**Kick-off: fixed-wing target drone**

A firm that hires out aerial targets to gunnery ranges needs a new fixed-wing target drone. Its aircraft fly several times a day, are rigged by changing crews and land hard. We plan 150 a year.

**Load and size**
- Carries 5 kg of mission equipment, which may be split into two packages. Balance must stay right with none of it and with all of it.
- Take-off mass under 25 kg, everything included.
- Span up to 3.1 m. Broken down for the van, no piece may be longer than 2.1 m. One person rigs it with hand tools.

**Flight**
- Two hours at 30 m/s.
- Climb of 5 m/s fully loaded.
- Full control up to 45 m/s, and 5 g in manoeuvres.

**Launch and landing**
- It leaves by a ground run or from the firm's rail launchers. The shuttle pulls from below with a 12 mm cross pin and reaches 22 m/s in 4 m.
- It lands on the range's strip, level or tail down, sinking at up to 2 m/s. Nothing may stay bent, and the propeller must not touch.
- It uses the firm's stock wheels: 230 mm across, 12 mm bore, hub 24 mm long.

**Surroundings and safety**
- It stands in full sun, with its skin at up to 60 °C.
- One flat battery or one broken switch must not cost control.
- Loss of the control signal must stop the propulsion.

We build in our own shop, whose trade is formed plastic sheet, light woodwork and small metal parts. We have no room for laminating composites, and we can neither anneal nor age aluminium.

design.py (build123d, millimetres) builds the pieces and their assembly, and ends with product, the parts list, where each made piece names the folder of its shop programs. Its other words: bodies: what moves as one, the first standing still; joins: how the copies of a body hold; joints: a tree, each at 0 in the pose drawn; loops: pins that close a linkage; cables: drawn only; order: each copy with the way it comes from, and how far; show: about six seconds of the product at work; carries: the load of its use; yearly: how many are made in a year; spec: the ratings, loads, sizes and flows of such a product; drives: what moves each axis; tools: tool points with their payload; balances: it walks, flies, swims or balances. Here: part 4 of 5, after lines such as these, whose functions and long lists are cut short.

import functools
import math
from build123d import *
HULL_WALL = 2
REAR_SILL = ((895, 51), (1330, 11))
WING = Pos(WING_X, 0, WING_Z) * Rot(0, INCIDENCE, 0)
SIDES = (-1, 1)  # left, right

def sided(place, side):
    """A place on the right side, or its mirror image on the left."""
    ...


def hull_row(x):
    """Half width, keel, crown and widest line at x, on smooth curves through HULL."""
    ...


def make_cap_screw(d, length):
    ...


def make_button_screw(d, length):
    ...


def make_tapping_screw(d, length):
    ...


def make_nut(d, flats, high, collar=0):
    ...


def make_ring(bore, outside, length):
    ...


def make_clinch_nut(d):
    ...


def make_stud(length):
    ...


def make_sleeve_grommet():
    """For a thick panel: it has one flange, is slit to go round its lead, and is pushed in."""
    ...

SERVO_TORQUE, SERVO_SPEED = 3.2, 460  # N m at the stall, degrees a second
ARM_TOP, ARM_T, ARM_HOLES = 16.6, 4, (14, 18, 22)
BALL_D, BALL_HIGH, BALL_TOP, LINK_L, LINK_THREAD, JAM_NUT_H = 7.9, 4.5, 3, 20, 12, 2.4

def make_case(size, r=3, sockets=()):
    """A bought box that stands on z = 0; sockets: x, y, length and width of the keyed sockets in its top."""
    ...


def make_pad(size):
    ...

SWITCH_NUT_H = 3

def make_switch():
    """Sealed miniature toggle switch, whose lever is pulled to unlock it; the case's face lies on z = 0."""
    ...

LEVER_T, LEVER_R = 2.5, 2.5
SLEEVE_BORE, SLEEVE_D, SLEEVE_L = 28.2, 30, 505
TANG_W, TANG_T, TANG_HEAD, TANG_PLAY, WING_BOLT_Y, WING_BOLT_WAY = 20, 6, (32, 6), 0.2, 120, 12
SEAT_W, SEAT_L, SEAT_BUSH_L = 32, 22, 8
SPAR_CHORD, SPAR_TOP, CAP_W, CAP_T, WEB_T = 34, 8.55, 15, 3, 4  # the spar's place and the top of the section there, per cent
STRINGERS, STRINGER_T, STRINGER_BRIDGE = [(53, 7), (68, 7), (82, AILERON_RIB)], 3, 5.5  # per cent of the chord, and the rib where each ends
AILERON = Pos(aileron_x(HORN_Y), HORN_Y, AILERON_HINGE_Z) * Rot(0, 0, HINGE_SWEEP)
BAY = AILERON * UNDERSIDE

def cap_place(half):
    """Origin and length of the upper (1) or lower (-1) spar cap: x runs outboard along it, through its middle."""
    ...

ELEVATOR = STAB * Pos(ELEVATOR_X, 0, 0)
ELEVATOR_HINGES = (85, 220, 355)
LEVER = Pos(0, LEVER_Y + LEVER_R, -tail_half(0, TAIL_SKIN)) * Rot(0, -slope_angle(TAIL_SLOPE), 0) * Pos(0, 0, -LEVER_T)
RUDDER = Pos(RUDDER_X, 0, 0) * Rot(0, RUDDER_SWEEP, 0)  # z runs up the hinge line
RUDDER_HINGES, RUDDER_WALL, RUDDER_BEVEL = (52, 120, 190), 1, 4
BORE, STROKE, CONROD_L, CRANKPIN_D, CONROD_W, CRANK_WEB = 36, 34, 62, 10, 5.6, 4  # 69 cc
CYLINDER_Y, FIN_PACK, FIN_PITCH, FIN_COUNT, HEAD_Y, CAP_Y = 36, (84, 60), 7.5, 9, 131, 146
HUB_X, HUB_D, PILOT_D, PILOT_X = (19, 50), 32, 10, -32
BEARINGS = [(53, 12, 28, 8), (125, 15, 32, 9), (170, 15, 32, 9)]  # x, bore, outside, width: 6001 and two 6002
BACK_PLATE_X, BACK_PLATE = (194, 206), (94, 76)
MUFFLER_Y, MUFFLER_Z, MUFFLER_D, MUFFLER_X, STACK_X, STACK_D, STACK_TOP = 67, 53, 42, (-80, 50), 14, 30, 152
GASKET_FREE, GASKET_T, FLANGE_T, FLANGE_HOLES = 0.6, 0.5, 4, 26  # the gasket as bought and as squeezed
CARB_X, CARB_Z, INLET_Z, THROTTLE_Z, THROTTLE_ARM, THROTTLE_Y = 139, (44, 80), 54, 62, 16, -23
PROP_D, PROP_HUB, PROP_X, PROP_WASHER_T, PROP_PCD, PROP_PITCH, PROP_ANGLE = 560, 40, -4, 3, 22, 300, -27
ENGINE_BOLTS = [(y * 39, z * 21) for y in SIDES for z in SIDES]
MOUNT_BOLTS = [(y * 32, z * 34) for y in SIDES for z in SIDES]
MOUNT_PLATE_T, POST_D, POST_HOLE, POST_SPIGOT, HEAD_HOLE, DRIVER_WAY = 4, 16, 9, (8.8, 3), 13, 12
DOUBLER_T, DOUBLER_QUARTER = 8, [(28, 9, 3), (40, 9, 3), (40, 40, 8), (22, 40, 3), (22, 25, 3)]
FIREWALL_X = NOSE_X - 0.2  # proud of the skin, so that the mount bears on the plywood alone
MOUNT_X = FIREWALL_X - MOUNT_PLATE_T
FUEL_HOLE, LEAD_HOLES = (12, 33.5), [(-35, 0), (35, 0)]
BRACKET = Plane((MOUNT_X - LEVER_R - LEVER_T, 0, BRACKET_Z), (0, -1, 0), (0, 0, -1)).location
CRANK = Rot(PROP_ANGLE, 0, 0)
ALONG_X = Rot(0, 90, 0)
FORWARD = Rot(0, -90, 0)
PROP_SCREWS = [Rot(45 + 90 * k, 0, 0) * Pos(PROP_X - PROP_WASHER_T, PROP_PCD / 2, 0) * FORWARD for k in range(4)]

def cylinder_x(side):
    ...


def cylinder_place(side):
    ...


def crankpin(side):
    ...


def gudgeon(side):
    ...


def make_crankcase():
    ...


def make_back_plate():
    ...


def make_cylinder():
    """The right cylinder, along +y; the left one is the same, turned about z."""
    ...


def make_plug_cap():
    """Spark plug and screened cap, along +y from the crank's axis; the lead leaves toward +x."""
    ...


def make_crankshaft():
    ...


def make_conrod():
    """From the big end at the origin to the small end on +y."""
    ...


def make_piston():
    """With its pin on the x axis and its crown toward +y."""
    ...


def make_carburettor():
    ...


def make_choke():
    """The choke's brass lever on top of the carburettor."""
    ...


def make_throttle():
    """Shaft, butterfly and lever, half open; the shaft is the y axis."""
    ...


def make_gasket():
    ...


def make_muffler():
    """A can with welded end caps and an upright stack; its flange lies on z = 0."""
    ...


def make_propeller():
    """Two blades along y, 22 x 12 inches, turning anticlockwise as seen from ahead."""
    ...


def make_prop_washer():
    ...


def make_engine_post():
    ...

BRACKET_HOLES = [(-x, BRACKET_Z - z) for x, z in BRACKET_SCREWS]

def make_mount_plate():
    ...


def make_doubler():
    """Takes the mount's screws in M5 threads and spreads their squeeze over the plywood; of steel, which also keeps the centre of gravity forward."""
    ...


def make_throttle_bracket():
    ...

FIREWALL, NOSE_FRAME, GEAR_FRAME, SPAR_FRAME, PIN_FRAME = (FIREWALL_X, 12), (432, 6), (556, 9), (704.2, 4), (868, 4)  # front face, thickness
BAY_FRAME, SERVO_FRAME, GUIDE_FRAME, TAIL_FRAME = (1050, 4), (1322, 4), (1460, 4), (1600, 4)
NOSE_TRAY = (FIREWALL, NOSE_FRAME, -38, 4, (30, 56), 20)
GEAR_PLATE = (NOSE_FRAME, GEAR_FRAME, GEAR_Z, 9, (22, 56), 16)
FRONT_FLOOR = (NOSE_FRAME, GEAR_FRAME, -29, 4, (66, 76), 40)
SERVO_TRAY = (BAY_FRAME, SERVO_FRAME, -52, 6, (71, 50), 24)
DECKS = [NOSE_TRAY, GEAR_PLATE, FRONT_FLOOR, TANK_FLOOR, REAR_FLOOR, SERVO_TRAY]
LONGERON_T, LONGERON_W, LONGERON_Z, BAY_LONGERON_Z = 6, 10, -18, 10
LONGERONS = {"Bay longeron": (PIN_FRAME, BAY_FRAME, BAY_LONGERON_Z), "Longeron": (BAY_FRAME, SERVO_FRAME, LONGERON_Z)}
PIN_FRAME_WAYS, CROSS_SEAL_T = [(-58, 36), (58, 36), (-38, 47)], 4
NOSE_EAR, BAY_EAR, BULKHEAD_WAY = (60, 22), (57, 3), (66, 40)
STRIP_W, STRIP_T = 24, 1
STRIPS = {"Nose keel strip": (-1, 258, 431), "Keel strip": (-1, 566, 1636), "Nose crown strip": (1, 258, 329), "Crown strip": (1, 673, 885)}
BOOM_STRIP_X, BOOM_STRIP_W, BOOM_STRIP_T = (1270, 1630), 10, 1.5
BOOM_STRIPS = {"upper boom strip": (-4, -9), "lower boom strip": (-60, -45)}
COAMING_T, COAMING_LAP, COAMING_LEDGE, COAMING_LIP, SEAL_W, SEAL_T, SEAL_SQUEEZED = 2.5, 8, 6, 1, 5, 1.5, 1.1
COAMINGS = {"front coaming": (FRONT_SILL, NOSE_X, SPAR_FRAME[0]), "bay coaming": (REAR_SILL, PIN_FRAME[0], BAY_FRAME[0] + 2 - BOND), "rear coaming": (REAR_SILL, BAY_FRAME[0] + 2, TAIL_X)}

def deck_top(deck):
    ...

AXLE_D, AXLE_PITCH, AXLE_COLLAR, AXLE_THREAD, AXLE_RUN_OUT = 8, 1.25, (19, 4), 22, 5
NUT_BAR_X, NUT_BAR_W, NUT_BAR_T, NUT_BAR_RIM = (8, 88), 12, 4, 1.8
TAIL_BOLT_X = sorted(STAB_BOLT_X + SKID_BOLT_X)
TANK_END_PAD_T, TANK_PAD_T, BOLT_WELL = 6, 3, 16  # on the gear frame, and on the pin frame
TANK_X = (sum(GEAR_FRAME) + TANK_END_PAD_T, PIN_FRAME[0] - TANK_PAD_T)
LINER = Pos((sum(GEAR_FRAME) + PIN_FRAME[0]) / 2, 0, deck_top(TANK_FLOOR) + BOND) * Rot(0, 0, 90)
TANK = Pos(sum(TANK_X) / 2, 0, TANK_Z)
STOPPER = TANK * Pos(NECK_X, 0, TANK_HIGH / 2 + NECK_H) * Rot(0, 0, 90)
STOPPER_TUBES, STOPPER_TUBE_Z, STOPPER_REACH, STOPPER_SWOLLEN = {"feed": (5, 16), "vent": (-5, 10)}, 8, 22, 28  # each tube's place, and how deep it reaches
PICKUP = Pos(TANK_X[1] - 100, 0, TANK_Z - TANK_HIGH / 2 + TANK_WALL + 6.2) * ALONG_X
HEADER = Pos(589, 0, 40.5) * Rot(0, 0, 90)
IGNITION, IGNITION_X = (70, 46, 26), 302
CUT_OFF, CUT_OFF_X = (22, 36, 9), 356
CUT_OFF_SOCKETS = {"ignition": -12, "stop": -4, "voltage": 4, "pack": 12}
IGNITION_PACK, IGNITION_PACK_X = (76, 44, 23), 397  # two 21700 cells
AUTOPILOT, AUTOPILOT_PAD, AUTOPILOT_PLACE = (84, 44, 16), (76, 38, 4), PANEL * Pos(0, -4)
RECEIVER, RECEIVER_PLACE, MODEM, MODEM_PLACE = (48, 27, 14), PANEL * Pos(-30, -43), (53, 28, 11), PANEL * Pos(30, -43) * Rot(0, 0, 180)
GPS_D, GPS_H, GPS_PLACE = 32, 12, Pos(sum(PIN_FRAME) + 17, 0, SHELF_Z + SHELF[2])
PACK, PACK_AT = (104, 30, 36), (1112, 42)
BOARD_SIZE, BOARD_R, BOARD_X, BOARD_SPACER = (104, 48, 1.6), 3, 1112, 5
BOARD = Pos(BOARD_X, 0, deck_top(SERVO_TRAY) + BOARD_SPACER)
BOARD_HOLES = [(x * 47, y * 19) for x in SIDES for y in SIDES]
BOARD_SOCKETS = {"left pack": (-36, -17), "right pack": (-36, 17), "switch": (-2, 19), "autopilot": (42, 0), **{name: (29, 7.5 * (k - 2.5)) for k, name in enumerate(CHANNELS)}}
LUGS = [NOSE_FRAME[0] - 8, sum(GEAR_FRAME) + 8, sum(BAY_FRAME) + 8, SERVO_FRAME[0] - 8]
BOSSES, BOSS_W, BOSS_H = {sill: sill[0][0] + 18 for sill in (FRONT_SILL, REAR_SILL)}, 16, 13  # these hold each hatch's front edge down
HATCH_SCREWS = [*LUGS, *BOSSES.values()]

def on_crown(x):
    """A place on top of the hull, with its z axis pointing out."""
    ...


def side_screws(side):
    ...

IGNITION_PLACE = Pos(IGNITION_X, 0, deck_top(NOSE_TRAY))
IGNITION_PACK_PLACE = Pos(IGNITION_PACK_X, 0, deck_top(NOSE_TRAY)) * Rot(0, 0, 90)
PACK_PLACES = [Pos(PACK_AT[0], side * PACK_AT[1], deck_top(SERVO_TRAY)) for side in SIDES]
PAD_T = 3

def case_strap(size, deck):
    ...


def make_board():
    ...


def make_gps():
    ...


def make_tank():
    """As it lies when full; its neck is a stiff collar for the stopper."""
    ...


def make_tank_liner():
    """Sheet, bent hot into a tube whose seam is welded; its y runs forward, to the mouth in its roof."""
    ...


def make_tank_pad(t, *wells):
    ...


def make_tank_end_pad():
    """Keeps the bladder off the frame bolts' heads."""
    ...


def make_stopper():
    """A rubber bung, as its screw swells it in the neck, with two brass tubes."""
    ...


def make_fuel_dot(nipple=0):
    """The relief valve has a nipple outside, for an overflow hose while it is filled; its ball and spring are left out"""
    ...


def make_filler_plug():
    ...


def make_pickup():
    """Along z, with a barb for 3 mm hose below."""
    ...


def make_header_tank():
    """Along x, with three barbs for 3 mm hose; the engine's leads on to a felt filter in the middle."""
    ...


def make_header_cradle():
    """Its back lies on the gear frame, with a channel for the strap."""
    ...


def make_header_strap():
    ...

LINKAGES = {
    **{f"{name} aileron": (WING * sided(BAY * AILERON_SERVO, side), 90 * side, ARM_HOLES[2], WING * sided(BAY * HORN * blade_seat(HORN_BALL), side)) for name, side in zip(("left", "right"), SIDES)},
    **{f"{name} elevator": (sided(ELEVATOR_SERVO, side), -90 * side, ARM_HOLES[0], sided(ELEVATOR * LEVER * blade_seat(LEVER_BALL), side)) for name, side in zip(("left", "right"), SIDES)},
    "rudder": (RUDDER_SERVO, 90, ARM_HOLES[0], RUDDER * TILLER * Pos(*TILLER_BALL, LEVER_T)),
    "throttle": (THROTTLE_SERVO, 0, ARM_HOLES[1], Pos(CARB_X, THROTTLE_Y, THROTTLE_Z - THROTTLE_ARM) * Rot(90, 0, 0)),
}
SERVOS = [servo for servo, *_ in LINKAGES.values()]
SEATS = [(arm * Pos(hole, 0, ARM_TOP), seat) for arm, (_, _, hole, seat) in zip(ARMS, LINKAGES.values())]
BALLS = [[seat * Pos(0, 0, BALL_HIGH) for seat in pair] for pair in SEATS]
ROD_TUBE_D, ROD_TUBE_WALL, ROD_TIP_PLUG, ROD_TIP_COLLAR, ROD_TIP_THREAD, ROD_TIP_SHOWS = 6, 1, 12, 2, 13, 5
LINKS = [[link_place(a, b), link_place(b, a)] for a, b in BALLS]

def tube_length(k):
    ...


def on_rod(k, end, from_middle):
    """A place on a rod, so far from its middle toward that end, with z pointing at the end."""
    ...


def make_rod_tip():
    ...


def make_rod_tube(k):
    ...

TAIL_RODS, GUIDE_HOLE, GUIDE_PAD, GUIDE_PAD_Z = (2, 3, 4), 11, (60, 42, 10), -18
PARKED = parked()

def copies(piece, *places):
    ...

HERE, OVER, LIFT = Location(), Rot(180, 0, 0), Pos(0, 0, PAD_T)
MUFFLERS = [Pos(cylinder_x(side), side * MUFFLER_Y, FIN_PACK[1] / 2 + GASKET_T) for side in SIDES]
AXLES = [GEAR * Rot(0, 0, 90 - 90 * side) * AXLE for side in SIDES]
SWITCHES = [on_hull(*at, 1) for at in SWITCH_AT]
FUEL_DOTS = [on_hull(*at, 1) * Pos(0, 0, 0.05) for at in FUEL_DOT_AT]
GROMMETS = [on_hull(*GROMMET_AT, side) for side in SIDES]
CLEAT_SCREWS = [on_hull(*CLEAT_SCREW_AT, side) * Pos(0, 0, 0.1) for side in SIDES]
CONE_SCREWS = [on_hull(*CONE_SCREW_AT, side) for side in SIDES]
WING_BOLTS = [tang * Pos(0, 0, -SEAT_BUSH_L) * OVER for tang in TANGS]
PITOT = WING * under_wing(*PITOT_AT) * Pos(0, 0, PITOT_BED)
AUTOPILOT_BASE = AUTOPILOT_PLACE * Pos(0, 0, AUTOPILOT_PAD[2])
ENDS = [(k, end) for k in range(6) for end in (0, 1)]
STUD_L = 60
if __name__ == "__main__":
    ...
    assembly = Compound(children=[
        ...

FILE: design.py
        *copies(make_clinch_nut(3), *[pair[1] * Pos(0, 0, -LEVER_T) * OVER for pair in SEATS[:5]]),  # Clinch nut
        *copies(make_stud(STUD_L), *[on_rod(k, 0, STUD_L / 2) for k in (0, 1)]),  # Aileron rod
        *copies(make_stud(STUD_L), on_rod(5, 0, STUD_L / 2)),  # Throttle rod
        *copies(make_rod_tube(2), *[on_rod(k, 0, -tube_length(k) / 2) for k in (2, 3)]),  # Elevator rod
        *copies(make_rod_tube(4), on_rod(4, 0, -tube_length(4) / 2)),  # Rudder rod
        *copies(make_rod_tip(), *[on_rod(k, end, tube_length(k) / 2) for k in TAIL_RODS for end in (0, 1)]),  # Rod tip

        *copies(make_crankcase(), HERE),  # Crankcase
        *copies(make_back_plate(), HERE),  # Engine back plate
        *copies(make_cylinder(), *map(cylinder_place, SIDES)),  # Cylinder
        *copies(make_plug_cap(), *[Pos(cylinder_x(side), 0, 0) * Rot(90 - 90 * side, 0, 0) for side in SIDES]),  # Plug cap
        *copies(make_crankshaft(), CRANK),  # Crankshaft
        *copies(make_ring(17.3, 28, 8), Pos(BEARINGS[0][0], 0, 0) * ALONG_X),  # Nose bearing outer
        *copies(make_ring(12, 17.1, 8), Pos(BEARINGS[0][0], 0, 0) * ALONG_X),  # Nose bearing inner
        *copies(make_ring(20.6, 32, 9), *[Pos(bearing[0], 0, 0) * ALONG_X for bearing in BEARINGS[1:]]),  # Main bearing outer
        *copies(make_ring(15, 20.4, 9), *[Pos(bearing[0], 0, 0) * ALONG_X for bearing in BEARINGS[1:]]),  # Main bearing inner
        *copies(make_conrod(), *[Pos(crankpin(side)) * Rot(math.degrees(math.atan2(-crankpin(side).Z, (gudgeon(side) - crankpin(side)).Y)), 0, 0) for side in SIDES]),  # Connecting rod
        *copies(make_piston(), *[Pos(0, gudgeon(side).Y, 0) * cylinder_place(side) for side in SIDES]),  # Piston
        *copies(make_carburettor(), Pos(CARB_X, 0, 0)),  # Carburettor
        *copies(make_choke(), Pos(CARB_X, 0, 0)),  # Choke lever
        *copies(make_throttle(), Pos(CARB_X, 0, THROTTLE_Z)),  # Throttle
        *copies(make_gasket(), *[place * Pos(0, 0, -(GASKET_T + GASKET_FREE) / 2) for place in MUFFLERS]),  # Exhaust gasket
        *copies(make_muffler(), *MUFFLERS),  # Muffler
        *copies(make_cap_screw(5, 12), *[place * Pos(0, y * FLANGE_HOLES, FLANGE_T) for place in MUFFLERS for y in SIDES]),  # Muffler screw
        *copies(make_propeller(), CRANK),  # Propeller
        *copies(make_prop_washer(), CRANK * Plane.YZ.offset(PROP_X - PROP_WASHER_T).location),  # Propeller washer
        *copies(make_button_screw(5, 35), *[CRANK * place for place in PROP_SCREWS]),  # Propeller screw
        *copies(make_mount_plate(), Plane.YZ.offset(MOUNT_X).location),  # Mount plate
        *copies(make_sleeve_grommet(), *[Pos(MOUNT_X, *at) * FORWARD for at in (FUEL_HOLE, *LEAD_HOLES)]),  # Mount grommet
        *copies(make_engine_post(), *[Pos(BACK_PLATE_X[1], *at) * ALONG_X for at in ENGINE_BOLTS]),  # Engine post
        *copies(make_doubler(), Plane.YZ.offset(sum(FIREWALL)).location),  # Firewall doubler
        *copies(make_ring(6.4, 12, 1.6), *[Pos(FIREWALL_X, *at) * ALONG_X for at in ENGINE_BOLTS]),  # Washer
        *copies(make_cap_screw(6, 50), *[Pos(FIREWALL_X + 1.6, *at) * ALONG_X for at in ENGINE_BOLTS]),  # Engine bolt
        *copies(make_cap_screw(5, 25), *[Pos(MOUNT_X, *at) * FORWARD for at in MOUNT_BOLTS]),  # Mount screw
        *copies(make_throttle_bracket(), BRACKET),  # Throttle bracket
        *copies(make_button_screw(4, 8), *[Pos(MOUNT_X - LEVER_T, *at) * FORWARD for at in BRACKET_HOLES]),  # Bracket screw

        *copies(make_tank(), TANK),  # Tank

        *copies(make_tank_liner(), LINER),  # Tank liner
        *copies(make_tank_end_pad(), Plane.YZ.offset(sum(GEAR_FRAME)).location),  # Tank end pad
        *copies(make_tank_pad(TANK_PAD_T), Plane.YZ.offset(TANK_X[1]).location),  # Tank pad
        *copies(make_stopper(), STOPPER),  # Tank stopper
        *copies(make_pickup(), PICKUP),  # Fuel pickup
        *copies(make_header_tank(), HEADER),  # Header tank
        *copies(make_header_cradle(), HEADER),  # Header cradle
        *copies(make_header_strap(), HEADER),  # Header strap
        *copies(make_fuel_dot(), FUEL_DOTS[0]),  # Fuel dot
        *copies(make_fuel_dot(nipple=6), FUEL_DOTS[1]),  # Relief valve
        *copies(make_filler_plug(), FUEL_DOTS[0] * Pos(0, 0, 1.5)),  # Filler plug
        *copies(make_pad((*IGNITION[:2], PAD_T)), IGNITION_PLACE),  # Ignition pad
        *copies(make_case(IGNITION), IGNITION_PLACE * LIFT),  # Ignition box
        *copies(case_strap(IGNITION, NOSE_TRAY), IGNITION_PLACE),  # Ignition strap
        *copies(make_case(CUT_OFF, 2, [(0, y, 8, 5) for y in CUT_OFF_SOCKETS.values()]), Pos(CUT_OFF_X, 0, deck_top(NOSE_TRAY))),  # Ignition cut-off
        *copies(make_pad((*IGNITION_PACK[:2], PAD_T)), IGNITION_PACK_PLACE),  # Ignition battery pad
        *copies(make_case(IGNITION_PACK), IGNITION_PACK_PLACE * LIFT),  # Ignition battery
        *copies(case_strap(IGNITION_PACK, NOSE_TRAY), IGNITION_PACK_PLACE),  # Ignition battery strap
        *copies(make_switch(), *[place * Pos(0, 0, -HULL_WALL - 0.1) for place in SWITCHES]),  # Switch
        *copies(make_nut(6, 10, SWITCH_NUT_H), *SWITCHES),  # Switch nut
        *copies(make_pad(AUTOPILOT_PAD), AUTOPILOT_PLACE),  # Autopilot pad
        *copies(make_case(AUTOPILOT, 5, [(x, y * 14, 11, 5) for x in (-28, -10, 8, 26) for y in SIDES]), AUTOPILOT_BASE),  # Autopilot
        *copies(make_case(RECEIVER, 2, [(14, 0, 8, 18)]), RECEIVER_PLACE),  # Radio receiver
        *copies(make_case(MODEM, 2, [(18, 0, 5, 11)]), MODEM_PLACE),  # Telemetry modem
        *copies(make_gps(), GPS_PLACE),  # Satellite receiver
        *copies(make_pad((*PACK[:2], PAD_T)), *PACK_PLACES),  # Battery pad
        *copies(make_case(PACK), *[place * LIFT for place in PACK_PLACES]),  # Battery
        *copies(case_strap(PACK, SERVO_TRAY), *PACK_PLACES),  # Battery strap
        *copies(make_board(), BOARD),  # Power board
        *copies(make_ring(3.2, 6, BOARD_SPACER), *[BOARD * Pos(*at, -BOARD_SPACER) for at in BOARD_HOLES]),  # Board spacer
        *copies(make_tapping_screw(2.9, 13), *[BOARD * Pos(*at, BOARD_SIZE[2]) for at in BOARD_HOLES]),  # Board screw
    ])


# ================================================================ product
RED, BLACK_METAL = "#cf0f1c paint", "black paint"
ENGINE = "air-cooled two-stroke flat-twin petrol engine 70 cc, 5 kW at 8000 rpm"
SERVO = "hobby servo standard 65 g, digital, steel gears, 3.2 N m at 7.4 V"
BALL_LINK, METAL_LINK = "M3 ball link with stand-off ball", "M3 all-metal ball link with stand-off ball"
HANDS = (("Left", -1, 1), ("Right", 1, 2))
FORE, AFT, PORT, STARBOARD, ABOVE, BELOW = (-1, 0, 0), (1, 0, 0), (0, -1, 0), (0, 1, 0), (0, 0, 1), (0, 0, -1)


def spot(at, frame=HERE):
    return [round(v, 4) for v in (PARKED * frame * Pos(at)).position]


def heading(way, frame=HERE):
    return [round(v, 7) for v in (PARKED * frame * Pos(way)).position - (PARKED * frame).position]


def named(piece, *numbers):
    return [f"{piece}-{k}" for k in numbers or (1,)]


def run(piece, count, group=1):
    """The copies of one group, where a piece comes in groups of count."""
    return named(piece, *range(count * (group - 1) + 1, count * group + 1))


def made(material, finish, *pieces, **more):
    return {piece: {"folder": piece.lower().replace(" ", "_"), "material": material, "finish": finish, **more} for piece in pieces}


def unit(name, material, finish, grams, **more):
    return {"bought": name, "material": material, "finish": finish, "grams": grams, **more}


def thread(d, pitch, a, b, male=False):
    return {"male": male, "d": d, "pitch": pitch, "from": list(a), "to": list(b)}


def handed(*pieces):
    return [f"{hand} {piece}" for piece in pieces for hand, *_ in HANDS]


RIB_NAMES = ["Root rib", *(f"Rib {letter}" for letter in "BCDEFG"), "End rib"]
STRINGER_NAMES, SEALS = ["Front stringer", "Middle stringer", "Rear stringer"], ["Front hatch seal", "Rear hatch seal"]
FRAME_NAMES = {FIREWALL: "Firewall", NOSE_FRAME: "Nose frame", GEAR_FRAME: "Gear frame", SPAR_FRAME: "Spar frame", PIN_FRAME: "Pin frame", BAY_FRAME: "Bay frame", SERVO_FRAME: "Servo frame",
               GUIDE_FRAME: "Guide frame", TAIL_FRAME: "Tail frame"}
DECK_NAMES = dict(zip(DECKS, ("Nose tray", "Gear plate", "Front payload floor", "Tank floor", "Rear payload floor", "Servo tray")))
LUG_NAMES = {"Nose lug": "Nose frame", "Gear frame lug": "Gear frame", "Bay lug": "Bay frame", "Servo frame lug": "Servo frame"}
STRAPPED = [("Ignition box-1", "Ignition pad-1", "Ignition strap-1", "Nose tray-1"), ("Ignition battery-1", "Ignition battery pad-1", "Ignition battery strap-1", "Nose tray-1"),
            *((f"Battery-{k}", f"Battery pad-{k}", f"Battery strap-{k}", "Servo tray-1") for k in (1, 2))]

PIECES = {
    **made("ABS", RED, *handed("shell", "upper wing skin", "lower wing skin"), "Front hatch", "Rear hatch", "Tailplane skin"),
    **made("PA12", RED, *handed("wing tip", "servo cover"), "Tailplane tip", "Tail cone", "Rudder"),
    **made("PA12", "black plastic", "Tail saddle", "Skid shoe", "Tailplane block", "Servo riser", *LUG_NAMES, *handed(*COAMINGS, "firewall cleat"), "Bolt seat", "Header cradle"),
    **made("plywood", "varnished plywood", *FRAME_NAMES.values(), *DECK_NAMES.values(), *RIB_NAMES, "Receiver shelf", *LONGERONS, "Stub rib", "Spar web", "Servo ledge", "Tailplane rib", "Tailplane end rib", "Fin rib"),
    **made("plywood", "varnished plywood", *STRINGER_NAMES, "Sleeve web", "Gear cheek"),
    **made("plywood", RED, "Fin post", "Fin top rib"),
    **made("mild steel S235", "zinc steel", "Firewall doubler", threads=[thread(5, 0.8, (*at, 0), (*at, DOUBLER_T)) for at in MOUNT_BOLTS]),
    **made("mild steel S235", "zinc steel", "Wing tang", threads=[thread(6, 1, (0, 0, 0), (0, 0, TANG_T))]),
    **made("mild steel S235", "zinc steel", "Nut bar", threads=[thread(4, 0.7, (x, 0, 0), (x, 0, NUT_BAR_T)) for x in TAIL_BOLT_X]),
    **made("spruce", "spruce", "Nose stringer", "Leading edge", "Trailing edge", "Tailplane nose", "Fin nose"),
    **made("spruce", RED, *handed("aileron spar"), "Elevator spar"),
    **made("cedar", RED, *handed("aileron", "elevator")),
    **made("aluminium 5052-H32", BLACK_METAL, *handed("horn", "elevator lever"), "Tiller", "Throttle bracket"),
    **made("aluminium 7075-T6", "black paint", "Gear bow"),
    **made("aluminium 6061-T6", "black paint", "Launcher hook"),
    **made("aluminium 6061-T6", BLACK_METAL, "Engine post", "Propeller washer", "Mount plate"),
    **made("aluminium 6061-T6", "aluminium", "Hook angle", "Gear angle", "Elevator rod", "Rudder rod", "Tailplane sleeve", "Skid sleeve"),
    **made("stainless steel 303", "stainless steel", "Incidence pin"),
    **made("alloy steel 42CrMo4", "zinc steel", "Axle", threads=[thread(AXLE_D, AXLE_PITCH, (0, 0, AXLE_RUN_OUT), (0, 0, AXLE_THREAD), True)]),
    **made("stainless steel 303", "stainless steel", "Rod tip", threads=[thread(3, 0.5, (0, 0, ROD_TIP_COLLAR + 1.5), (0, 0, ROD_TIP_COLLAR + ROD_TIP_THREAD), True)]),
    **made("stainless spring steel 301", "black paint", "Tail skid"),
    **made("PET", "white plastic", "Tank liner"),
    **made("foam", "dark grey foam", "Tank pad", "Tank end pad", "Ignition pad", "Ignition battery pad", "Battery pad", "Autopilot pad", "Payload pad", "Rod guide"),
    **made("FR4", "green", "Power board"),
    **{piece: {"bought": size} for piece, size in {
        "Insert": "INSERT M4x6", "Hatch screw": "ISO7380 M4x8", "Side screw": "TAPPING 2.9x13", "Gear bolt": "ISO7380 M6x30", "Axle nut": "ISO7040 M8", "Hook bolt": "ISO7380 M5x22", "Hook nut": "ISO7040 M5",
        "Washer": "ISO7089 M6", "Horn screw": "TAPPING 2.9x9.5", "Cover screw": "TAPPING 2.2x9.5", "Lever screw": "TAPPING 2.2x9.5", "Tailplane bolt": "ISO7380 M4x30",
        "Servo screw": "TAPPING 2.9x9.5", "Throttle servo screw": "ISO7380 M3x10", "Throttle servo nut": "ISO10511 M3", "Jam nut": "ISO4032 M3", "Arm screw": "ISO4762 M3x12", "Ball screw": "ISO7380 M3x12", "Clinch nut": "CLINCH M3",
        "Aileron rod": f"ROD M3x{STUD_L}", "Throttle rod": f"ROD M3x{STUD_L}", "Muffler screw": "ISO4762 M5x12", "Propeller screw": "ISO7380 M5x35", "Engine bolt": "ISO4762 M6x50", "Bracket screw": "ISO7380 M4x8",
        "Switch nut": "ISO4035 M6x0.75", "Board screw": "TAPPING 2.9x13", "Mount screw": "ISO4762 M5x25", "Wing bolt": "ISO7380 M6x16", "Gear nut": "CLINCH M6", "Frame nut": "CLINCH M5", "Frame bolt": "ISO7380 M5x20",
        "Cleat screw": "TAPPING 2.9x9.5", "Tail cone screw": "TAPPING 2.2x6.5", "Skid bolt": "ISO7380 M4x35"}.items()},
    "Grommet": unit("slit rubber grommet for a 25 mm hole, 25 x 7, 2 mm panel", "rubber", "black rubber", 4.5),
    **{piece: unit("slit FKM sleeve grommet for a 12 mm hole, bore 6, 8 long", "rubber FKM", "black rubber", 1.7) for piece in ("Mount grommet", "Frame grommet")},
    **{piece: unit(f"ABS strip {STRIP_W} x {STRIP_T}, {x1 - x0} long", "ABS", "white plastic", round(0.025 * (x1 - x0), 1)) for piece, (_, x0, x1) in STRIPS.items()},
    **{piece: unit(f"self-adhesive NBR foam tape {SEAL_W} x {SEAL_T}, closed cells", "foam", "dark grey foam", 1.5) for piece in SEALS},
    "Bulkhead seal": unit(f"self-adhesive NBR foam tape {GEAR_FRAME[1]} x {CROSS_SEAL_T}, closed cells", "foam", "dark grey foam", 0.7),
    **{piece: unit(f"pultruded carbon strip {BOOM_STRIP_W} x {BOOM_STRIP_T}, {BOOM_STRIP_X[1] - BOOM_STRIP_X[0]} long", "carbon fibre", "black plastic", 8.4) for piece in handed(*BOOM_STRIPS)},
    **{piece: unit("large or penny washer ISO7093 M5, 15 x 1, zinc steel", "mild steel", "zinc steel", 1.2) for piece in ("Hook washer", "Frame washer")},
    "Tailplane washer": unit("large or penny washer ISO7093 M4, 12 x 1, zinc steel", "mild steel", "zinc steel", 0.8),
    "Spar cap": unit(f"pultruded carbon strip {CAP_W} x {CAP_T}, {cap_place(1)[1]} long", "carbon fibre", "black plastic", 84),
    "Servo plug": unit("keyed three-pole servo plug and socket, latching, 4 A", "PA6", "black plastic", 1.5),
    "Joiner": unit("roll-wrapped carbon tube 28 x 24, 1200 long", "carbon fibre", "black plastic", 305),
    "Tailplane tube": unit("roll-wrapped carbon tube 8 x 6", "carbon fibre", "black plastic", 27),
    "Centre sleeve": unit("glass-fibre sleeve for a 28 mm wing tube", "glass fibre", "#c9c58f plastic", 30),
    "Wing sleeve": unit("glass-fibre sleeve for a 28 mm wing tube, closed end", "glass fibre", "#c9c58f plastic", 78),
    "Wing plug": unit("keyed eight-pole wing plug, 10 A", "PA6", "green plastic", 4),
    "Wing socket": unit("keyed eight-pole wing socket, 10 A", "PA6", "green plastic", 4),
    "Aileron hinge fork": unit("pinned nylon hinge point 4.5 mm", "PA6", "white plastic", 0.4),
    "Aileron hinge eye": unit("pinned nylon hinge point 4.5 mm", "PA6", "white plastic", 0.4),
    "Tail hinge fork": unit("pinned nylon hinge point 3.2 mm", "PA6", "white plastic", 0.2),
    "Tail hinge eye": unit("pinned nylon hinge point 3.2 mm", "PA6", "white plastic", 0.2),
    "Servo case": unit(SERVO, "PA6-GF30", "black plastic", 62),
    "Servo output": unit(SERVO, "aluminium", "aluminium", 4, threads=[thread(3, 0.5, (x, 0, ARM_TOP), (x, 0, ARM_TOP - ARM_T)) for x in ARM_HOLES]),
    "Link": unit(BALL_LINK, "PA6-GF30", "black plastic", 0.8, threads=[thread(3, 0.5, (LINK_L, 0, 0), (LINK_L - LINK_THREAD, 0, 0))]),
    "Link ball": unit(BALL_LINK, "brass", "brass", 1.5),
    "Carburettor link": unit(METAL_LINK, "aluminium", "aluminium", 1.5, threads=[thread(3, 0.5, (LINK_L, 0, 0), (LINK_L - LINK_THREAD, 0, 0))]),
    "Carburettor link ball": unit(METAL_LINK, "brass", "brass", 1.5),
    "Crankcase": unit(ENGINE, "aluminium", "aluminium", 450),
    "Engine back plate": unit(ENGINE, "aluminium", BLACK_METAL, 150, threads=[thread(6, 1, (BACK_PLATE_X[1], *at), (BACK_PLATE_X[0], *at)) for at in ENGINE_BOLTS]),
    "Cylinder": unit(ENGINE, "aluminium", "#8a939e paint", 330, threads=[thread(5, 0.8, (0, MUFFLER_Y + y * FLANGE_HOLES, FIN_PACK[1] / 2), (0, MUFFLER_Y + y * FLANGE_HOLES, FIN_PACK[1] / 2 - 10)) for y in SIDES]),
    "Plug cap": unit(ENGINE, "steel", "#30363d paint", 35),
    "Crankshaft": unit(ENGINE, "steel", "polished steel", 380, threads=[thread(5, 0.8, *[(x, *list(place.position)[1:]) for x in (HUB_X[0], HUB_X[0] + 14)]) for place in PROP_SCREWS]),
    **{piece: unit(ENGINE, "bearing steel", "steel", grams) for piece, grams in (("Nose bearing outer", 14), ("Nose bearing inner", 7), ("Main bearing outer", 20), ("Main bearing inner", 10))},
    "Connecting rod": unit(ENGINE, "steel", "steel", 25),
    "Piston": unit(ENGINE, "aluminium", "aluminium", 42),
    "Carburettor": unit(ENGINE, "aluminium", "aluminium", 85),
    "Choke lever": unit(ENGINE, "brass", "brass", 5),
    "Throttle": unit(ENGINE, "brass", "brass", 10, threads=[thread(3, 0.5, (0, THROTTLE_Y, -THROTTLE_ARM), (0, THROTTLE_Y + ARM_T, -THROTTLE_ARM))]),
    "Exhaust gasket": unit("exhaust gasket for a 35 cc cylinder, 0.6 mm", "aramid fibre", "dark grey paint", 1),
    "Muffler": unit("welded aluminium can muffler for a 35 cc cylinder", "aluminium", "aluminium", 96),
    "Propeller": unit("two-blade carbon propeller 22 x 12 inches", "carbon fibre", "black plastic", 130),
    "Tank": unit("collapsing petrol bladder 3.8 l of nitrile-coated nylon, with a 25 mm neck", "rubber NBR", "black rubber", 105),
    "Tank stopper": unit("petrol-proof expanding tank stopper 25 mm with two brass tubes", "rubber NBR", "black rubber", 20),
    "Fuel pickup": unit("weighted felt fuel pickup for 3 mm hose", "brass", "brass", 12),
    "Header tank": unit("three-port header tank 75 ml with a felt filter at its centre, for 3 mm petrol hose", "PA6", "white plastic", 38),
    "Fuel dot": unit("fuel dot 10 mm for 3 mm hose", "aluminium", "aluminium", 3),
    "Relief valve": unit("tank vent fitting 10 mm for 3 mm hose, with a one-way valve that opens outward at 0.03 bar", "aluminium", "aluminium", 4),
    "Filler plug": unit("push-in plug for a fuel dot", "rubber NBR", "black rubber", 0.3),
    **{piece: unit(f"hook-and-loop strap 20 x {long}", "fabric", "black fabric", grams) for piece, long, grams in (("Header strap", 180, 3), ("Payload strap", 500, 8), ("Ignition strap", 220, 3), ("Ignition battery strap", 220, 3), ("Battery strap", 220, 3))},
    "Ignition box": unit("twin-spark electronic ignition 6 to 8.4 V, 1 A", "aluminium", "aluminium", 150),
    "Ignition cut-off": unit("optically isolated ignition cut-off switch with isolated voltage telemetry, 3 A, opens on loss of signal", "ABS", "blue plastic", 16),
    "Ignition battery": unit("lithium-ion pack 7.4 V 5 Ah with protection and thermistor", "lithium cells", "blue plastic", 155),
    "Battery": unit("lithium polymer pack 7.4 V 5 Ah 30 A with protection and thermistor, XT30 plug", "lithium cells", "blue plastic", 240),
    "Switch": unit("sealed locking toggle switch M6, on-off, 3 A, gold-plated contacts", "steel", "chrome", 6, threads=[thread(6, 0.75, (0, 0, 0), (0, 0, 9), True)]),
    "Autopilot": unit("autopilot with gyros, accelerometers and barometer, 5 V 0.5 A", "ABS", "dark grey plastic", 60),
    "Radio receiver": unit("2.4 GHz radio control receiver with inside aerials, 5 V 0.1 A", "ABS", "black plastic", 17),
    "Telemetry modem": unit("900 MHz telemetry modem with inside aerial, 5 V 0.1 A", "ABS", "black plastic", 24),
    "Satellite receiver": unit("satellite receiver with compass, 5 V 0.1 A", "ABS", "black plastic", 16),
    "Pitot mast": unit("pitot-static mast with airspeed sensor, 5 V 0.02 A", "PA6-GF30", "black plastic", 14),
    "Seat bush": unit(f"round spacer M6 x {SEAT_BUSH_L}, bore 6.4, outside {WING_BOLT_WAY}, zinc steel", "mild steel", "zinc steel", 5),
    "Board spacer": unit("round spacer M3 x 5, bore 3.2, outside 6, nylon", "PA6", "white plastic", 0.1),
}
PIECES["Mount plate"]["threads"] = [thread(4, 0.7, (*at, 0), (*at, MOUNT_PLATE_T)) for at in BRACKET_HOLES]

# ---------------------------------------------------------------- what moves
CONTROLS = list(LINKAGES)
RODS = [*run("Aileron rod", 2), *run("Elevator rod", 2), "Rudder rod-1", "Throttle rod-1"]
LEVERS = [f"{piece}-1" for piece in (*handed("horn", "elevator lever"), "Tiller", "Throttle")]
SURFACES = [f"{piece}-1" for piece in (*handed("aileron", "elevator"), "Rudder")]
HINGES = [*(("Aileron hinge", k) for k in (1, 2)), *(("Tail hinge", k) for k in (1, 2, 3))]
HINGE_SPARS = [*(f"{piece}-1" for piece in handed("aileron spar")), "Elevator spar-1", "Elevator spar-1", "Fin post-1"]
LEVER_FIXINGS = [*(run("Horn screw", 2, k) for k in (1, 2)), *(run("Lever screw", 2, k) for k in (1, 2)), []]
AXES = [*((WING * sided(AILERON, side), STARBOARD, 20) for side in SIDES), *((ELEVATOR * Pos(0, side * ELEVATOR_HINGES[1], 0), STARBOARD, 20) for side in SIDES),
        (RUDDER * Pos(0, 0, RUDDER_HINGES[1]), ABOVE, 25), (Pos(CARB_X, 0, THROTTLE_Z), STARBOARD, 37.5)]
FAR_SCREWS = [*run("Ball screw", 5), "Arm screw-7"]


def hinge_parts(k, part):
    return run(f"{HINGES[k][0]} {part}", 3, HINGES[k][1])


def link(k, end):
    """Nylon, which keeps the ignition's noise from the servos; metal beside the muffler."""
    piece, n = ("Carburettor link", 1) if (k, end) == ENDS[-1] else ("Link", 2 * k + end + 1)
    return [f"{piece}-{n}", f"{piece} ball-{n}"]


def rod_tips(k):
    return run("Rod tip", 2, k - 1) if k in TAIL_RODS else []


def lever_ratio(k):
    """Turns of the servo for one of the surface, at neutral."""
    axis = Axis(AXES[k][0].position, (AXES[k][0] * Pos(AXES[k][1])).position - AXES[k][0].position)
    return (BALLS[k][1].position - axis.position).cross(axis.direction).length / LINKAGES[CONTROLS[k]][2]


BODIES = {"frame": [], "crank": ["Crankshaft-1", "Nose bearing inner-1", *run("Main bearing inner", 2), "Propeller-1", "Propeller washer-1", *run("Propeller screw", 4)]}
JOINTS = [{"name": "propeller", "type": "hinge", "on": "frame", "moves": "crank", "at": spot((BEARINGS[0][0] + 4, 0, 0)), "axis": heading(FORE)}]
LOOPS = []
DRIVES = [{"joint": "propeller", "by": ["Crankcase-1", "Crankshaft-1"], "rated": 6, "peak": 7, "speed": 8000 * 6, "brake": False}]
for hand, side, k in HANDS:
    rod, piston, out = f"{hand.lower()} connecting rod", f"{hand.lower()} piston", abs(gudgeon(side).Y) - CONROD_L
    BODIES |= {rod: named("Connecting rod", k), piston: named("Piston", k)}
    JOINTS += [{"name": f"{hand.lower()} big end", "type": "hinge", "on": "crank", "moves": rod, "at": spot(crankpin(side)), "axis": heading(FORE)},
               {"name": piston, "type": "slide", "on": "frame", "moves": piston, "at": spot((cylinder_x(side), gudgeon(side).Y, 0)), "axis": heading((0, side, 0)), "range": [-STROKE / 2 - out, STROKE / 2 - out]}]
    LOOPS += [{"between": [rod, piston], "at": spot(gudgeon(side)), "axis": heading(FORE)}]
# At 45 m/s and full throw the air asks 0.6 N m of an aileron, 0.3 of an elevator and 0.5 of the rudder
for k, name in enumerate(CONTROLS):
    place, axis, travel = AXES[k]
    BODIES[name] = [LEVERS[k], link(k, 1)[1], FAR_SCREWS[k]] + ([SURFACES[k], f"Clinch nut-{k + 1}", *hinge_parts(k, "eye"), *LEVER_FIXINGS[k]] if k < 5 else [])
    BODIES[f"{name} arm"] = [f"Servo output-{k + 1}", link(k, 0)[1], f"Arm screw-{k + 1}"]
    BODIES[f"{name} rod"] = [RODS[k], *rod_tips(k), link(k, 0)[0], link(k, 1)[0], *run("Jam nut", 2, k + 1)]
    JOINTS += [{"name": name, "type": "hinge", "on": "frame", "moves": name, "at": spot((0, 0, 0), place), "axis": heading(axis, place), "range": [-travel, travel]},
               {"name": f"{name} servo", "type": "hinge", "on": "frame", "moves": f"{name} arm", "at": spot((0, 0, 8), SERVOS[k]), "axis": heading(ABOVE, SERVOS[k]), "range": [-45, 45]},
               {"name": f"{name} link", "type": "ball", "on": f"{name} arm", "moves": f"{name} rod", "at": spot((0, 0, 0), BALLS[k][0]), "axis": heading(ABOVE, BALLS[k][0]), "range": {"tilt": [-13, 13], "lean": [-13, 13], "turn": [-50, 50]}}]
    LOOPS += [{"between": [f"{name} rod", name], "type": "ball", "at": spot((0, 0, 0), BALLS[k][1]), "axis": heading(ABOVE, BALLS[k][1])}]
    ratio = lever_ratio(k)
    DRIVES += [{"joint": name, "by": [f"Servo case-{k + 1}", f"Servo output-{k + 1}"], "rated": round(SERVO_TORQUE / 3 * ratio, 2), "peak": round(0.9 * SERVO_TORQUE * ratio, 1), "speed": round(SERVO_SPEED / ratio), "brake": False}]


# ---------------------------------------------------------------- joins
def joined(how, piece, others):
    return [[piece, other, how] for other in others]


TAIL_SLEEVES = run("Tailplane sleeve", 2) + run("Skid sleeve", 2)
SHELLS = [f"{piece}-1" for piece in handed("shell")]
JOINS = joined("glue", SHELLS[0], SHELLS[1:]) + joined("glue", "Spar frame-1", ["Centre sleeve-1"]) + joined("glue", "Servo riser-1", ["Servo tray-1"])
for shell in SHELLS:
    JOINS += joined("glue", shell, [f"{piece}-1" for piece in (*FRAME_NAMES.values(), *STRIPS, DECK_NAMES[FRONT_FLOOR], DECK_NAMES[GEAR_PLATE], "Tail saddle", "Fin post", "Fin rib", "Fin top rib", "Fin nose")])
JOINS += [["Firewall doubler-1", "Firewall-1", "glue"], ["Receiver shelf-1", "Pin frame-1", "glue"]]
for strip, (_, x0, x1) in STRIPS.items():
    JOINS += joined("glue", f"{strip}-1", [f"{name}-1" for frame, name in FRAME_NAMES.items() if x0 < frame[0] < x1])
BOSSED = [coaming for coaming, (sill, x0, x1) in COAMINGS.items() if x0 < BOSSES[sill] < x1]
for coaming, (sill, *_) in COAMINGS.items():
    JOINS += [[f"{half}-1", other, "glue"] for half, shell in zip(handed(coaming), SHELLS) for other in (shell, f"{SEALS[sill == REAR_SILL]}-1")]
JOINS += [[f"Left {coaming}-1", f"Insert-{k}", "press"] for k, coaming in enumerate(BOSSED, len(LUGS) + 1)]
JOINS += joined("glue", "Gear frame-1", [f"{piece}-1" for piece in ("Bulkhead seal", *handed("front coaming"))])
for deck, name in DECK_NAMES.items():
    JOINS += joined("glue", f"{name}-1", [f"{FRAME_NAMES[frame]}-1" for frame in deck[:2]])
# The inserts are melted into the nylon, where their knurls hold them
for k, (lug, frame) in enumerate(LUG_NAMES.items()):
    JOINS += [[f"{lug}-1", f"{frame}-1", "glue"], [f"{lug}-1", f"Insert-{k + 1}", "press"]]
JOINS += joined("glue", "Tail saddle-1", ["Nut bar-1", *TAIL_SLEEVES]) + joined("press", "Gear angle-1", run("Gear nut", 4) + run("Frame nut", 4))
JOINS += joined("press", "Mount plate-1", run("Mount grommet", 3)) + joined("press", "Gear frame-1", run("Frame grommet", 2)) + joined("press", "Pin frame-1", named("Frame grommet", 3, 4, 5))
JOINS += [["Rod guide-1", "Guide frame-1", "glue"], ["Pitot mast-1", "Right lower wing skin-1", "glue"], ["Payload pad-1", "Gear frame-1", "glue"], ["Payload pad-2", "Bay frame-1", "glue"]]
for hand, side, k in HANDS:
    skins, wing_ribs, caps = [f"{hand} {half} wing skin-1" for half in ("lower", "upper")], [f"{piece}-{k}" for piece in RIB_NAMES], named("Spar cap", k, k + 2)
    JOINS += joined("glue", f"Stub rib-{k}", [f"{hand} shell-1", "Spar frame-1", "Pin frame-1", "Centre sleeve-1", f"Wing socket-{k}", f"Wing tang-{k}"]) + joined("snap", f"Grommet-{k}", [f"{hand} shell-1"])
    JOINS += joined("glue", f"{hand} firewall cleat-1", [f"{hand} shell-1", "Firewall-1"]) + joined("glue", f"Gear cheek-{k}", ["Gear plate-1", "Nose frame-1", "Front payload floor-1"])
    for piece, (_, end_rib) in zip(STRINGER_NAMES, STRINGERS):
        JOINS += joined("glue", f"{piece}-{k}", skins + wing_ribs[:end_rib + 1])
    JOINS += joined("glue", f"Nose stringer-{k}", skins[:1] + wing_ribs[1:-1])
    for n, web in enumerate(run("Sleeve web", 6, k)):
        JOINS += joined("glue", web, [f"Wing sleeve-{k}", *wing_ribs[n // 2:n // 2 + 2]])
    for piece, (*frames, _) in LONGERONS.items():
        JOINS += joined("glue", f"{piece}-{k}", [f"{hand} shell-1", *(f"{FRAME_NAMES[frame]}-1" for frame in frames)])
    JOINS += joined("glue", f"{hand} shell-1", [f"{hand} {strip}-1" for strip in BOOM_STRIPS]) + [[f"{hand} horn-1", f"{hand} aileron-1", "glue"], [f"Servo plug-{k}", f"Servo ledge-{k}", "glue"]]
    for skin, cap in zip(skins, caps):
        JOINS += joined("glue", skin, [*wing_ribs, cap, f"{hand} aileron spar-1", f"Leading edge-{k}", f"Trailing edge-{k}", f"Bolt seat-{k}"]) + joined("glue", cap, [*wing_ribs, f"Spar web-{k}"])
    JOINS += joined("glue", skins[0], [skins[1], f"Servo ledge-{k}"]) + joined("glue", f"Spar web-{k}", wing_ribs) + joined("glue", f"Wing sleeve-{k}", wing_ribs[:4])
    JOINS += joined("glue", wing_ribs[0], [f"Incidence pin-{k}", f"Wing plug-{k}", f"Bolt seat-{k}"]) + joined("glue", f"{hand} wing tip-1", wing_ribs[-1:]) + [[f"Bolt seat-{k}", f"Seat bush-{k}", "glue"]]
    stab_ribs = [f"Tailplane rib-{k}", f"Tailplane end rib-{k}"]
    JOINS += joined("glue", f"Tailplane skin-{k}", ["Tailplane block-1", "Elevator spar-1", *run("Tailplane rib", 2), *run("Tailplane end rib", 2), *run("Tailplane nose", 2)])
    JOINS += joined("glue", "Tailplane tube-1", stab_ribs) + joined("glue", f"Tailplane tip-{k}", stab_ribs[1:]) + joined("glue", f"{hand} elevator-1", [f"{hand} elevator lever-1"])
JOINS += joined("glue", "Tailplane skin-1", ["Tailplane skin-2"]) + joined("glue", "Tailplane block-1", ["Tailplane tube-1", "Elevator spar-1"]) + joined("glue", "Rudder-1", ["Tiller-1"])
for k, surface in enumerate(SURFACES):
    JOINS += joined("glue", surface, hinge_parts(k, "eye")) + joined("glue", HINGE_SPARS[k], hinge_parts(k, "fork")) + joined("press", LEVERS[k], [f"Clinch nut-{k + 1}"]) + joined("glue", RODS[k], rod_tips(k))
# The straps close by hook and loop, and can be opened again
for k, floor in enumerate(("Front payload floor-1", "Rear payload floor-1"), 1):
    JOINS += [[strap, floor, "tie"] for strap in run("Payload strap", 2, k)]
for case, pad, strap, tray in STRAPPED:
    JOINS += [[pad, tray, "glue"], [strap, case, "tie"], [strap, tray, "tie"]]
JOINS += joined("tie", "Header strap-1", ["Header tank-1", "Header cradle-1"])
JOINS += joined("glue", "Tank liner-1", ["Tank floor-1", "Spar frame-1"]) + joined("glue", "Spar frame-1", ["Tank floor-1"])
JOINS += [["Tank end pad-1", "Gear frame-1", "glue"], ["Tank pad-1", "Pin frame-1", "glue"], *joined("glue", SHELLS[1], ["Fuel dot-1", "Relief valve-1"])]
JOINS += [["Header cradle-1", "Gear frame-1", "glue"], ["Filler plug-1", "Fuel dot-1", "press"]]
# The stopper goes in slack, and its screw then swells it; the pickup hangs on its hose and follows the fuel
JOINS += [["Tank stopper-1", "Tank-1", "press"]]
# These are held by double-sided tape, and peel off
JOINS += [*joined("glue", "Nose tray-1", ["Ignition cut-off-1", "Servo plug-3"]), ["Autopilot-1", "Autopilot pad-1", "glue"], ["Satellite receiver-1", "Receiver shelf-1", "glue"],
          *joined("glue", "Pin frame-1", ["Autopilot pad-1", "Radio receiver-1", "Telemetry modem-1"])]
# Every screw in a tapped metal hole or an insert has a nylon patch or threadlocker against the engine's shaking


# ---------------------------------------------------------------- order of assembly
def put(pieces, way=None, travel=40, frame=HERE):
    step = {"put": [pieces] if isinstance(pieces, str) else pieces}
    return step | ({"from": heading(way, frame), "travel": travel} if way else {})


def put_by(pieces, *moves):
    """Moves from its place outward, each (x, y, z) or ((x, y, z), axes)."""
    return put(pieces) | {"path": [heading(*move) if len(move) == 2 else heading(move) for move in moves]}


def each(pieces, places, travel=30):
    return [put(piece, ABOVE, travel, place) for piece, place in zip(pieces, places)]


def tied(piece):
    return put(piece) | {"in_place": "tied"}


def group(name, *steps):
    return {"group": name, "steps": list(steps)}


def servo_steps(k, screws, way=ABOVE):
    return [put([f"Servo case-{k + 1}", f"Servo output-{k + 1}"], way, 50, SERVOS[k]), put(screws, ABOVE, 20, SERVOS[k])]


def rod_group(k):
    """A tail rod gets its near link only when it has been threaded through its guide."""
    steps = [put(RODS[k])]
    for end in (0, 1):
        fitted = [] if k in TAIL_RODS and end == 0 else link(k, end)
        steps += [put(pieces, FORE, 35, LINKS[k][end]) for pieces in (rod_tips(k)[end:end + 1], [f"Jam nut-{2 * k + end + 1}"], fitted) if pieces]
    return group(f"{CONTROLS[k]} rod", *steps)


def tail_rod_steps(k, travel):
    return [put(f"@{CONTROLS[k]} rod", AFT, travel, LINKS[k][0]), put_by(link(k, 0), ((-11, 0, 0), LINKS[k][0]), (0, 0, 90)), ball_screw(k, 0, 90)]


def ball_screw(k, end, travel=20):
    return put(FAR_SCREWS[k] if end else f"Arm screw-{k + 1}", ABOVE, travel, BALLS[k][end])


def surface_group(k):
    lever = group(f"{CONTROLS[k]} lever", put(LEVERS[k]), put(f"Clinch nut-{k + 1}", BELOW, 10, SEATS[k][1]))
    place = AXES[k][0]
    under = WING * sided(BAY, 2 * k - 1) if k < 2 else ELEVATOR * LEVER if k < 4 else RUDDER
    fixings = [put(LEVER_FIXINGS[k], BELOW, 20, under)] if k < 4 else []
    hinges = [put([eye, fork], FORE, 30, place) for eye, fork in zip(hinge_parts(k, "eye"), hinge_parts(k, "fork"))]
    return [lever, group(CONTROLS[k], put(SURFACES[k]), put(f"@{CONTROLS[k]} lever", BELOW, 70, under), *fixings, *hinges)]

def wing_groups(hand, side, k):
    out, inboard, bay, name = (0, side, 0), (0, -side, 0), WING * sided(BAY, side), hand.lower()
    return [
        group(f"{name} root rib", put(f"Root rib-{k}"), put([f"Bolt seat-{k}", f"Incidence pin-{k}"], out), put(f"Seat bush-{k}", BELOW, 30, WING), put(f"Wing plug-{k}", inboard)),
        group(f"{name} servo cover", put(f"{hand} servo cover-1"), *servo_steps(k - 1, run("Servo screw", 4, k), (0, -side, 0))),
        *surface_group(k - 1), rod_group(k - 1),
        group(f"{name} wing", put(f"{hand} lower wing skin-1"), put([f"Spar cap-{k}", f"Nose stringer-{k}", f"Servo ledge-{k}", f"{hand} aileron spar-1", f"Leading edge-{k}", f"Trailing edge-{k}"], ABOVE, 60, WING),
              put(f"Servo plug-{k}", ABOVE, 60, WING), put(f"@{name} root rib", ABOVE, 60, WING), put([f"{piece}-{k}" for piece in RIB_NAMES[1:]], ABOVE, 60, WING),
              put([f"{piece}-{k}" for piece in ("Spar web", *STRINGER_NAMES)], ABOVE, 60, WING), put(f"Spar cap-{k + 2}", ABOVE, 60, WING), put(f"Wing sleeve-{k}", inboard, SLEEVE_L + 30),
              put(run("Sleeve web", 6, k), ABOVE, 60, WING), *([put("Pitot mast-1", ABOVE, 20, PITOT)] if side > 0 else []),
              put(f"{hand} upper wing skin-1", ABOVE, 60, WING), put(f"@{name} aileron", AFT, 120, AXES[k - 1][0]), put(f"{hand} wing tip-1", out), put(f"@{name} servo cover", BELOW, 50, bay),
              put(run("Cover screw", 4, k), BELOW, 20, bay), put_by(f"@{name} aileron rod", ((0, -3 * side, 0), bay), ((0, 0, -60), bay)), ball_screw(k - 1, 0), ball_screw(k - 1, 1)),
    ]


ENGINE_PARTS = [f"{piece}-{k + 1}" for piece, count in (("Crankcase", 1), ("Engine back plate", 1), ("Cylinder", 2), ("Plug cap", 2), ("Crankshaft", 1), ("Nose bearing outer", 1), ("Nose bearing inner", 1), ("Main bearing outer", 2),
                                                        ("Main bearing inner", 2), ("Connecting rod", 2), ("Piston", 2), ("Carburettor", 1), ("Choke lever", 1), ("Throttle", 1)) for k in range(count)]
ORDER = [
    *[step for k, lug in enumerate(LUG_NAMES) for step in [group(lug, put(f"{lug}-1"), put(f"Insert-{k + 1}", ABOVE, 20, on_crown(LUGS[k])))]],
    group("saddle", put("Tail saddle-1"), put("Nut bar-1", ABOVE), put(TAIL_SLEEVES, BELOW)),
    *[group(coaming, put(f"Left {coaming}-1"), put(f"Insert-{k}", ABOVE, 20, on_crown(x))) for k, (coaming, x) in enumerate(zip(BOSSED, BOSSES.values()), len(LUGS) + 1)],
    group("gear angle", put("Gear angle-1"), put(run("Gear nut", 4), ABOVE), put(run("Frame nut", 4), FORE, 50)),
    group("gear plate", put("Gear plate-1"), put("Launcher hook-1", BELOW, 60), put(run("Hook angle", 2), ABOVE), put(named("Hook bolt", 5, 6), PORT, 70), put(named("Hook nut", 5, 6), STARBOARD, 70),
          put(run("Hook washer", 4), BELOW, 150), put(run("Hook bolt", 4), BELOW, 150), put(run("Hook nut", 4), ABOVE), put(run("Gear cheek", 2), ABOVE, 50), put("@gear angle", ABOVE, 50),
          put("Gear bow-1", AFT, 60), put(run("Gear bolt", 4), BELOW)),
    group("tank bay", put("Tank floor-1"), put("Spar frame-1", AFT, 200), put("Tank liner-1", AFT, 330)),
    *surface_group(4), group("fin post", put("Fin post-1"), put("@rudder", AFT, 40, RUDDER)), *map(rod_group, (2, 3, 4, 5)),
    group("skeleton", put("Firewall-1"), put([f"{piece}-1" for piece in ("Firewall doubler", *handed("firewall cleat"))], AFT), put("Nose tray-1", AFT), put("Nose frame-1", AFT), put("@Nose lug", ABOVE),
          put("@gear plate", AFT, 100), put("Front payload floor-1", AFT), put("Gear frame-1", AFT), put(run("Frame washer", 4), AFT), put(run("Frame bolt", 4), AFT), put("Payload pad-1", ABOVE, 100),
          put(["Tank end pad-1", "Header cradle-1"], AFT), put("@Gear frame lug", ABOVE), put("@tank bay", AFT, 60), put("Tank pad-1", AFT), put("Pin frame-1", AFT), put("Receiver shelf-1", AFT),
          put("Rear payload floor-1", AFT), put("Bay frame-1", AFT), put("Payload pad-2", ABOVE, 130), put("Servo tray-1", AFT), put("Servo frame-1", AFT), put("Servo riser-1", ABOVE, 120),
          put("@Bay lug", ABOVE), put("@Servo frame lug", ABOVE), *[step for k in TAIL_RODS for step in servo_steps(k, run("Servo screw", 4, k + 1))],
          put("Keel strip-1", BELOW), put("Crown strip-1", ABOVE), put(["Guide frame-1", "Tail frame-1"], ABOVE, 110), put("Rod guide-1", AFT), *tail_rod_steps(4, 480)),
    *[group(f"{hand.lower()} stub rib", put(f"Stub rib-{k}"), put(f"Wing tang-{k}", (0, -side, 0), 50)) for hand, side, k in HANDS],
    group("right shell", put("Right shell-1"), put("@right stub rib", PORT, 140), put([*(f"{piece}-2" for piece in LONGERONS), *(f"Right {strip}-1" for strip in BOOM_STRIPS)], PORT, 120),
          *[put(f"Right {coaming}-1", PORT, 120) for coaming in COAMINGS], put("Wing socket-2", STARBOARD), *each(["Fuel dot-1", "Relief valve-1"], FUEL_DOTS),
          *[put(f"Switch-{k + 1}", BELOW, 100, place) for k, place in enumerate(SWITCHES)], *each(run("Switch nut", 3), SWITCHES)),
    put("Left shell-1"), put("@left stub rib", STARBOARD, 140), put([*(f"{piece}-1" for piece in LONGERONS), *(f"Left {strip}-1" for strip in BOOM_STRIPS)], STARBOARD, 120),
    put("Wing socket-1", PORT), put(["Nose keel strip-1", "Nose crown strip-1", "Fin nose-1"], STARBOARD, 80),
    *[put(f"@{coaming}" if coaming in BOSSED else f"Left {coaming}-1", STARBOARD, 120) for coaming in COAMINGS], put(["Fin rib-1", "Fin top rib-1"], STARBOARD, 80),
    put("@saddle", STARBOARD, 80), put("@fin post", STARBOARD, 80), put("@skeleton", STARBOARD, 220), put("@right shell", STARBOARD, 220), ball_screw(4, 1, 40),
    put("Centre sleeve-1", STARBOARD, 240), *each(run("Side screw", 8), [place for side in SIDES for place in side_screws(side)]), *each(run("Cleat screw", 2), CLEAT_SCREWS),
    *tail_rod_steps(2, 620), *tail_rod_steps(3, 620),
    *surface_group(2), *surface_group(3),
    group("tailplane", put("Tailplane skin-1"), put(["Tailplane block-1", *run("Tailplane rib", 2), *run("Tailplane end rib", 2)], ABOVE), put(["Elevator spar-1", *run("Tailplane nose", 2)], ABOVE), put("Tailplane tube-1", STARBOARD, 820),
          put("Tailplane skin-2", ABOVE), put("Tailplane tip-1", PORT), put("Tailplane tip-2", STARBOARD), put("@left elevator", AFT, 80), put("@right elevator", AFT, 80)),
    put("@tailplane", BELOW, 70), put("Skid shoe-1", BELOW), put(run("Tailplane washer", 2), BELOW), put(run("Tailplane bolt", 2), BELOW), put("Tail skid-1", BELOW), put(run("Skid bolt", 2), BELOW),
    ball_screw(2, 1, 40), ball_screw(3, 1, 40), put("Tail cone-1", AFT),
    *each(run("Tail cone screw", 2), CONE_SCREWS, 12),
    *each(run("Axle", 2), AXLES), *[put(f"Axle nut-{k + 1}", BELOW, 20, axle) for k, axle in enumerate(AXLES)],
    group("mount", put("Mount plate-1"), put("Throttle bracket-1", FORE), put(run("Bracket screw", 2), FORE), put(["Servo case-6", "Servo output-6"], FORE),
          put(run("Throttle servo screw", 4), BELOW), put(named("Throttle servo nut", 1, 2), ABOVE), put_by(named("Throttle servo nut", 3, 4), (0, 0, 5.5), (0, -45, 0)),
          put(run("Engine post", 4), FORE, 60), put(ENGINE_PARTS, FORE, 60), put(run("Washer", 4), AFT), put(run("Engine bolt", 4), AFT, 60), put_by("@throttle rod", (0, -2, 2), (0, 0, 70)), ball_screw(5, 0), ball_screw(5, 1)),
    put("@mount", FORE), put(run("Mount screw", 4), FORE, 150),
    put_by("Mount grommet-1", (-9, 0, 0), (0, 0, 0.5), (0, 0, 50)), *[put_by(f"Mount grommet-{k + 1}", (-9, 0, 0), (0, 50 * side, 0)) for _, side, k in HANDS],
    put(run("Exhaust gasket", 2), ABOVE, 70), put(run("Muffler", 2), ABOVE, 70), put(run("Muffler screw", 4), ABOVE, 70),
    # Ignition, tank, fuel fittings, autopilot, radios, board and packs go in, and come out again, through the hatches; each slit grommet follows its lead
    *[put_by(piece, (0, 0, 2), (70, 0, 0), (0, 0, 22), (115, 0, 0), (0, 0, 110)) for piece in ("Ignition pad-1", "Ignition box-1")], tied("Ignition strap-1"), *each(run("Grommet", 2), GROMMETS, 20),
    put_by("Ignition cut-off-1", (0, 0, 10), (30, 0, 0), (0, 0, 110)), put_by("Servo plug-3", (0, 0, 20), (46, 0, 0), (0, 0, 100)),
    *[put_by(piece, (0, 0, 20), (-5, 0, 0), (0, 0, 100)) for piece in ("Ignition battery pad-1", "Ignition battery-1")], tied("Ignition battery strap-1"),
    *[put_by(f"Frame grommet-{k}", (-12, 0, 0), (0, -40 * side, 0), (0, 0, 60)) for _, side, k in HANDS],
    put("Tank-1") | {"in_place": "opened"}, put_by("Fuel pickup-1", (0, 0, 10), (STOPPER.position.X - PICKUP.position.X + 3, 0, 0), (0, 0, 140)),
    put_by("Header tank-1", (13, 0, 4), (0, 0, 70)), tied("Header strap-1"), put("Tank stopper-1", ABOVE, 80), *each(["Filler plug-1"], FUEL_DOTS),
    *[put_by(f"Frame grommet-{k}", (12, 0, 0), (60, -y / 2, 0), (0, 0, 60)) for k, (y, _) in enumerate(PIN_FRAME_WAYS, 3)],
    *[put_by(f"{piece}-1", (66, 0, 0), (0, y, 0), (0, 0, 140)) for piece, y in (("Autopilot pad", 1), ("Autopilot", 1), ("Radio receiver", 30), ("Telemetry modem", -30), ("Satellite receiver", 1))], *map(tied, run("Payload strap", 4)),
    put(run("Board spacer", 4), ABOVE, 120), put_by("Power board-1", (0, 0, 30), (16, 0, 0), (0, 0, 90)), put(run("Board screw", 4), ABOVE, 120),
    *[step for _, side, k in HANDS for step in (*(put_by(f"{piece}-{k}", (0, 0, 24), (16, -25 * side, 0), (0, 0, 90)) for piece in ("Battery pad", "Battery")), tied(f"Battery strap-{k}"))],
    put("Joiner-1", STARBOARD, 800), *[step for hand in HANDS for step in wing_groups(*hand)], put("@left wing", PORT, 560), put("@right wing", STARBOARD, 560), *each(run("Wing bolt", 2), WING_BOLTS),
    put([f"{seal}-1" for seal in SEALS], ABOVE), put("Bulkhead seal-1", ABOVE), put(["Front hatch-1", "Rear hatch-1"], ABOVE, 60), *each(run("Hatch screw", 6), map(on_crown, HATCH_SCREWS)),
    put("Propeller-1", FORE, 70), put("Propeller washer-1", FORE), put(run("Propeller screw", 4), FORE, 50),
]


# ---------------------------------------------------------------- cables and hoses
def cable(d, finish, start, *points, end):
    """Through the points, leaving and arriving in the given directions."""
    points = [Vector(p) for p in points]
    ways = [Vector(start), *((b - a).normalized() + (c - b).normalized() for a, b, c in zip(points, points[1:], points[2:])), Vector(end)]
    return {"d": d, "finish": finish, "through": [["frame", spot(p), heading(way.normalized())] for p, way in zip(points, ways)]}


def point(place, *at):
    return (place * Pos(*at)).position


def normal(place, way=1):
    return Plane(place).z_dir * way


def socket(name, above=0):
    return point(BOARD, *BOARD_SOCKETS[name], 9 + above)


def in_ear(frame, ear, side, out=0, up=0):
    return frame[0] + frame[1] / 2, side * (ear[0] + out), ear[1] + up


def past_packs(side, lane, up=0):
    """Aft along a longeron, and round the pack's end toward the board; lane: how far from the wall."""
    wall = [(x, side * (hull_row(x)[0] - HULL_WALL - lane), LONGERON_Z + LONGERON_T + 3.5) for x in (1085, 1120, 1158)]
    return [*wall, (1198 - lane, side * 46, up - 5), (1182 - lane / 2, side * (24 - up), up - 2)]


def autopilot_socket(x, y, above=0):
    return point(AUTOPILOT_BASE, x, y, AUTOPILOT[2] - 4 + above)


def stopper_tube(name, inner=False):
    y, deep = STOPPER_TUBES[name]
    return point(STOPPER, 0, y, -deep) if inner else point(STOPPER, -STOPPER_REACH, y, STOPPER_TUBE_Z)


def in_bulkhead(side, out=0, up=0):
    """Behind the gear frame's grommet, and ahead of it."""
    return [(x, side * (BULKHEAD_WAY[0] + out), BULKHEAD_WAY[1] + up) for x in (sum(GEAR_FRAME), GEAR_FRAME[0] - 2)]


def in_pin_frame(k, aside=0, up=0):
    """Ahead of one of the pin frame's grommets, and behind it."""
    y, z = PIN_FRAME_WAYS[k]
    return [(x, y + aside, z + up) for x in (PIN_FRAME[0] - 5, sum(PIN_FRAME) + 2)]
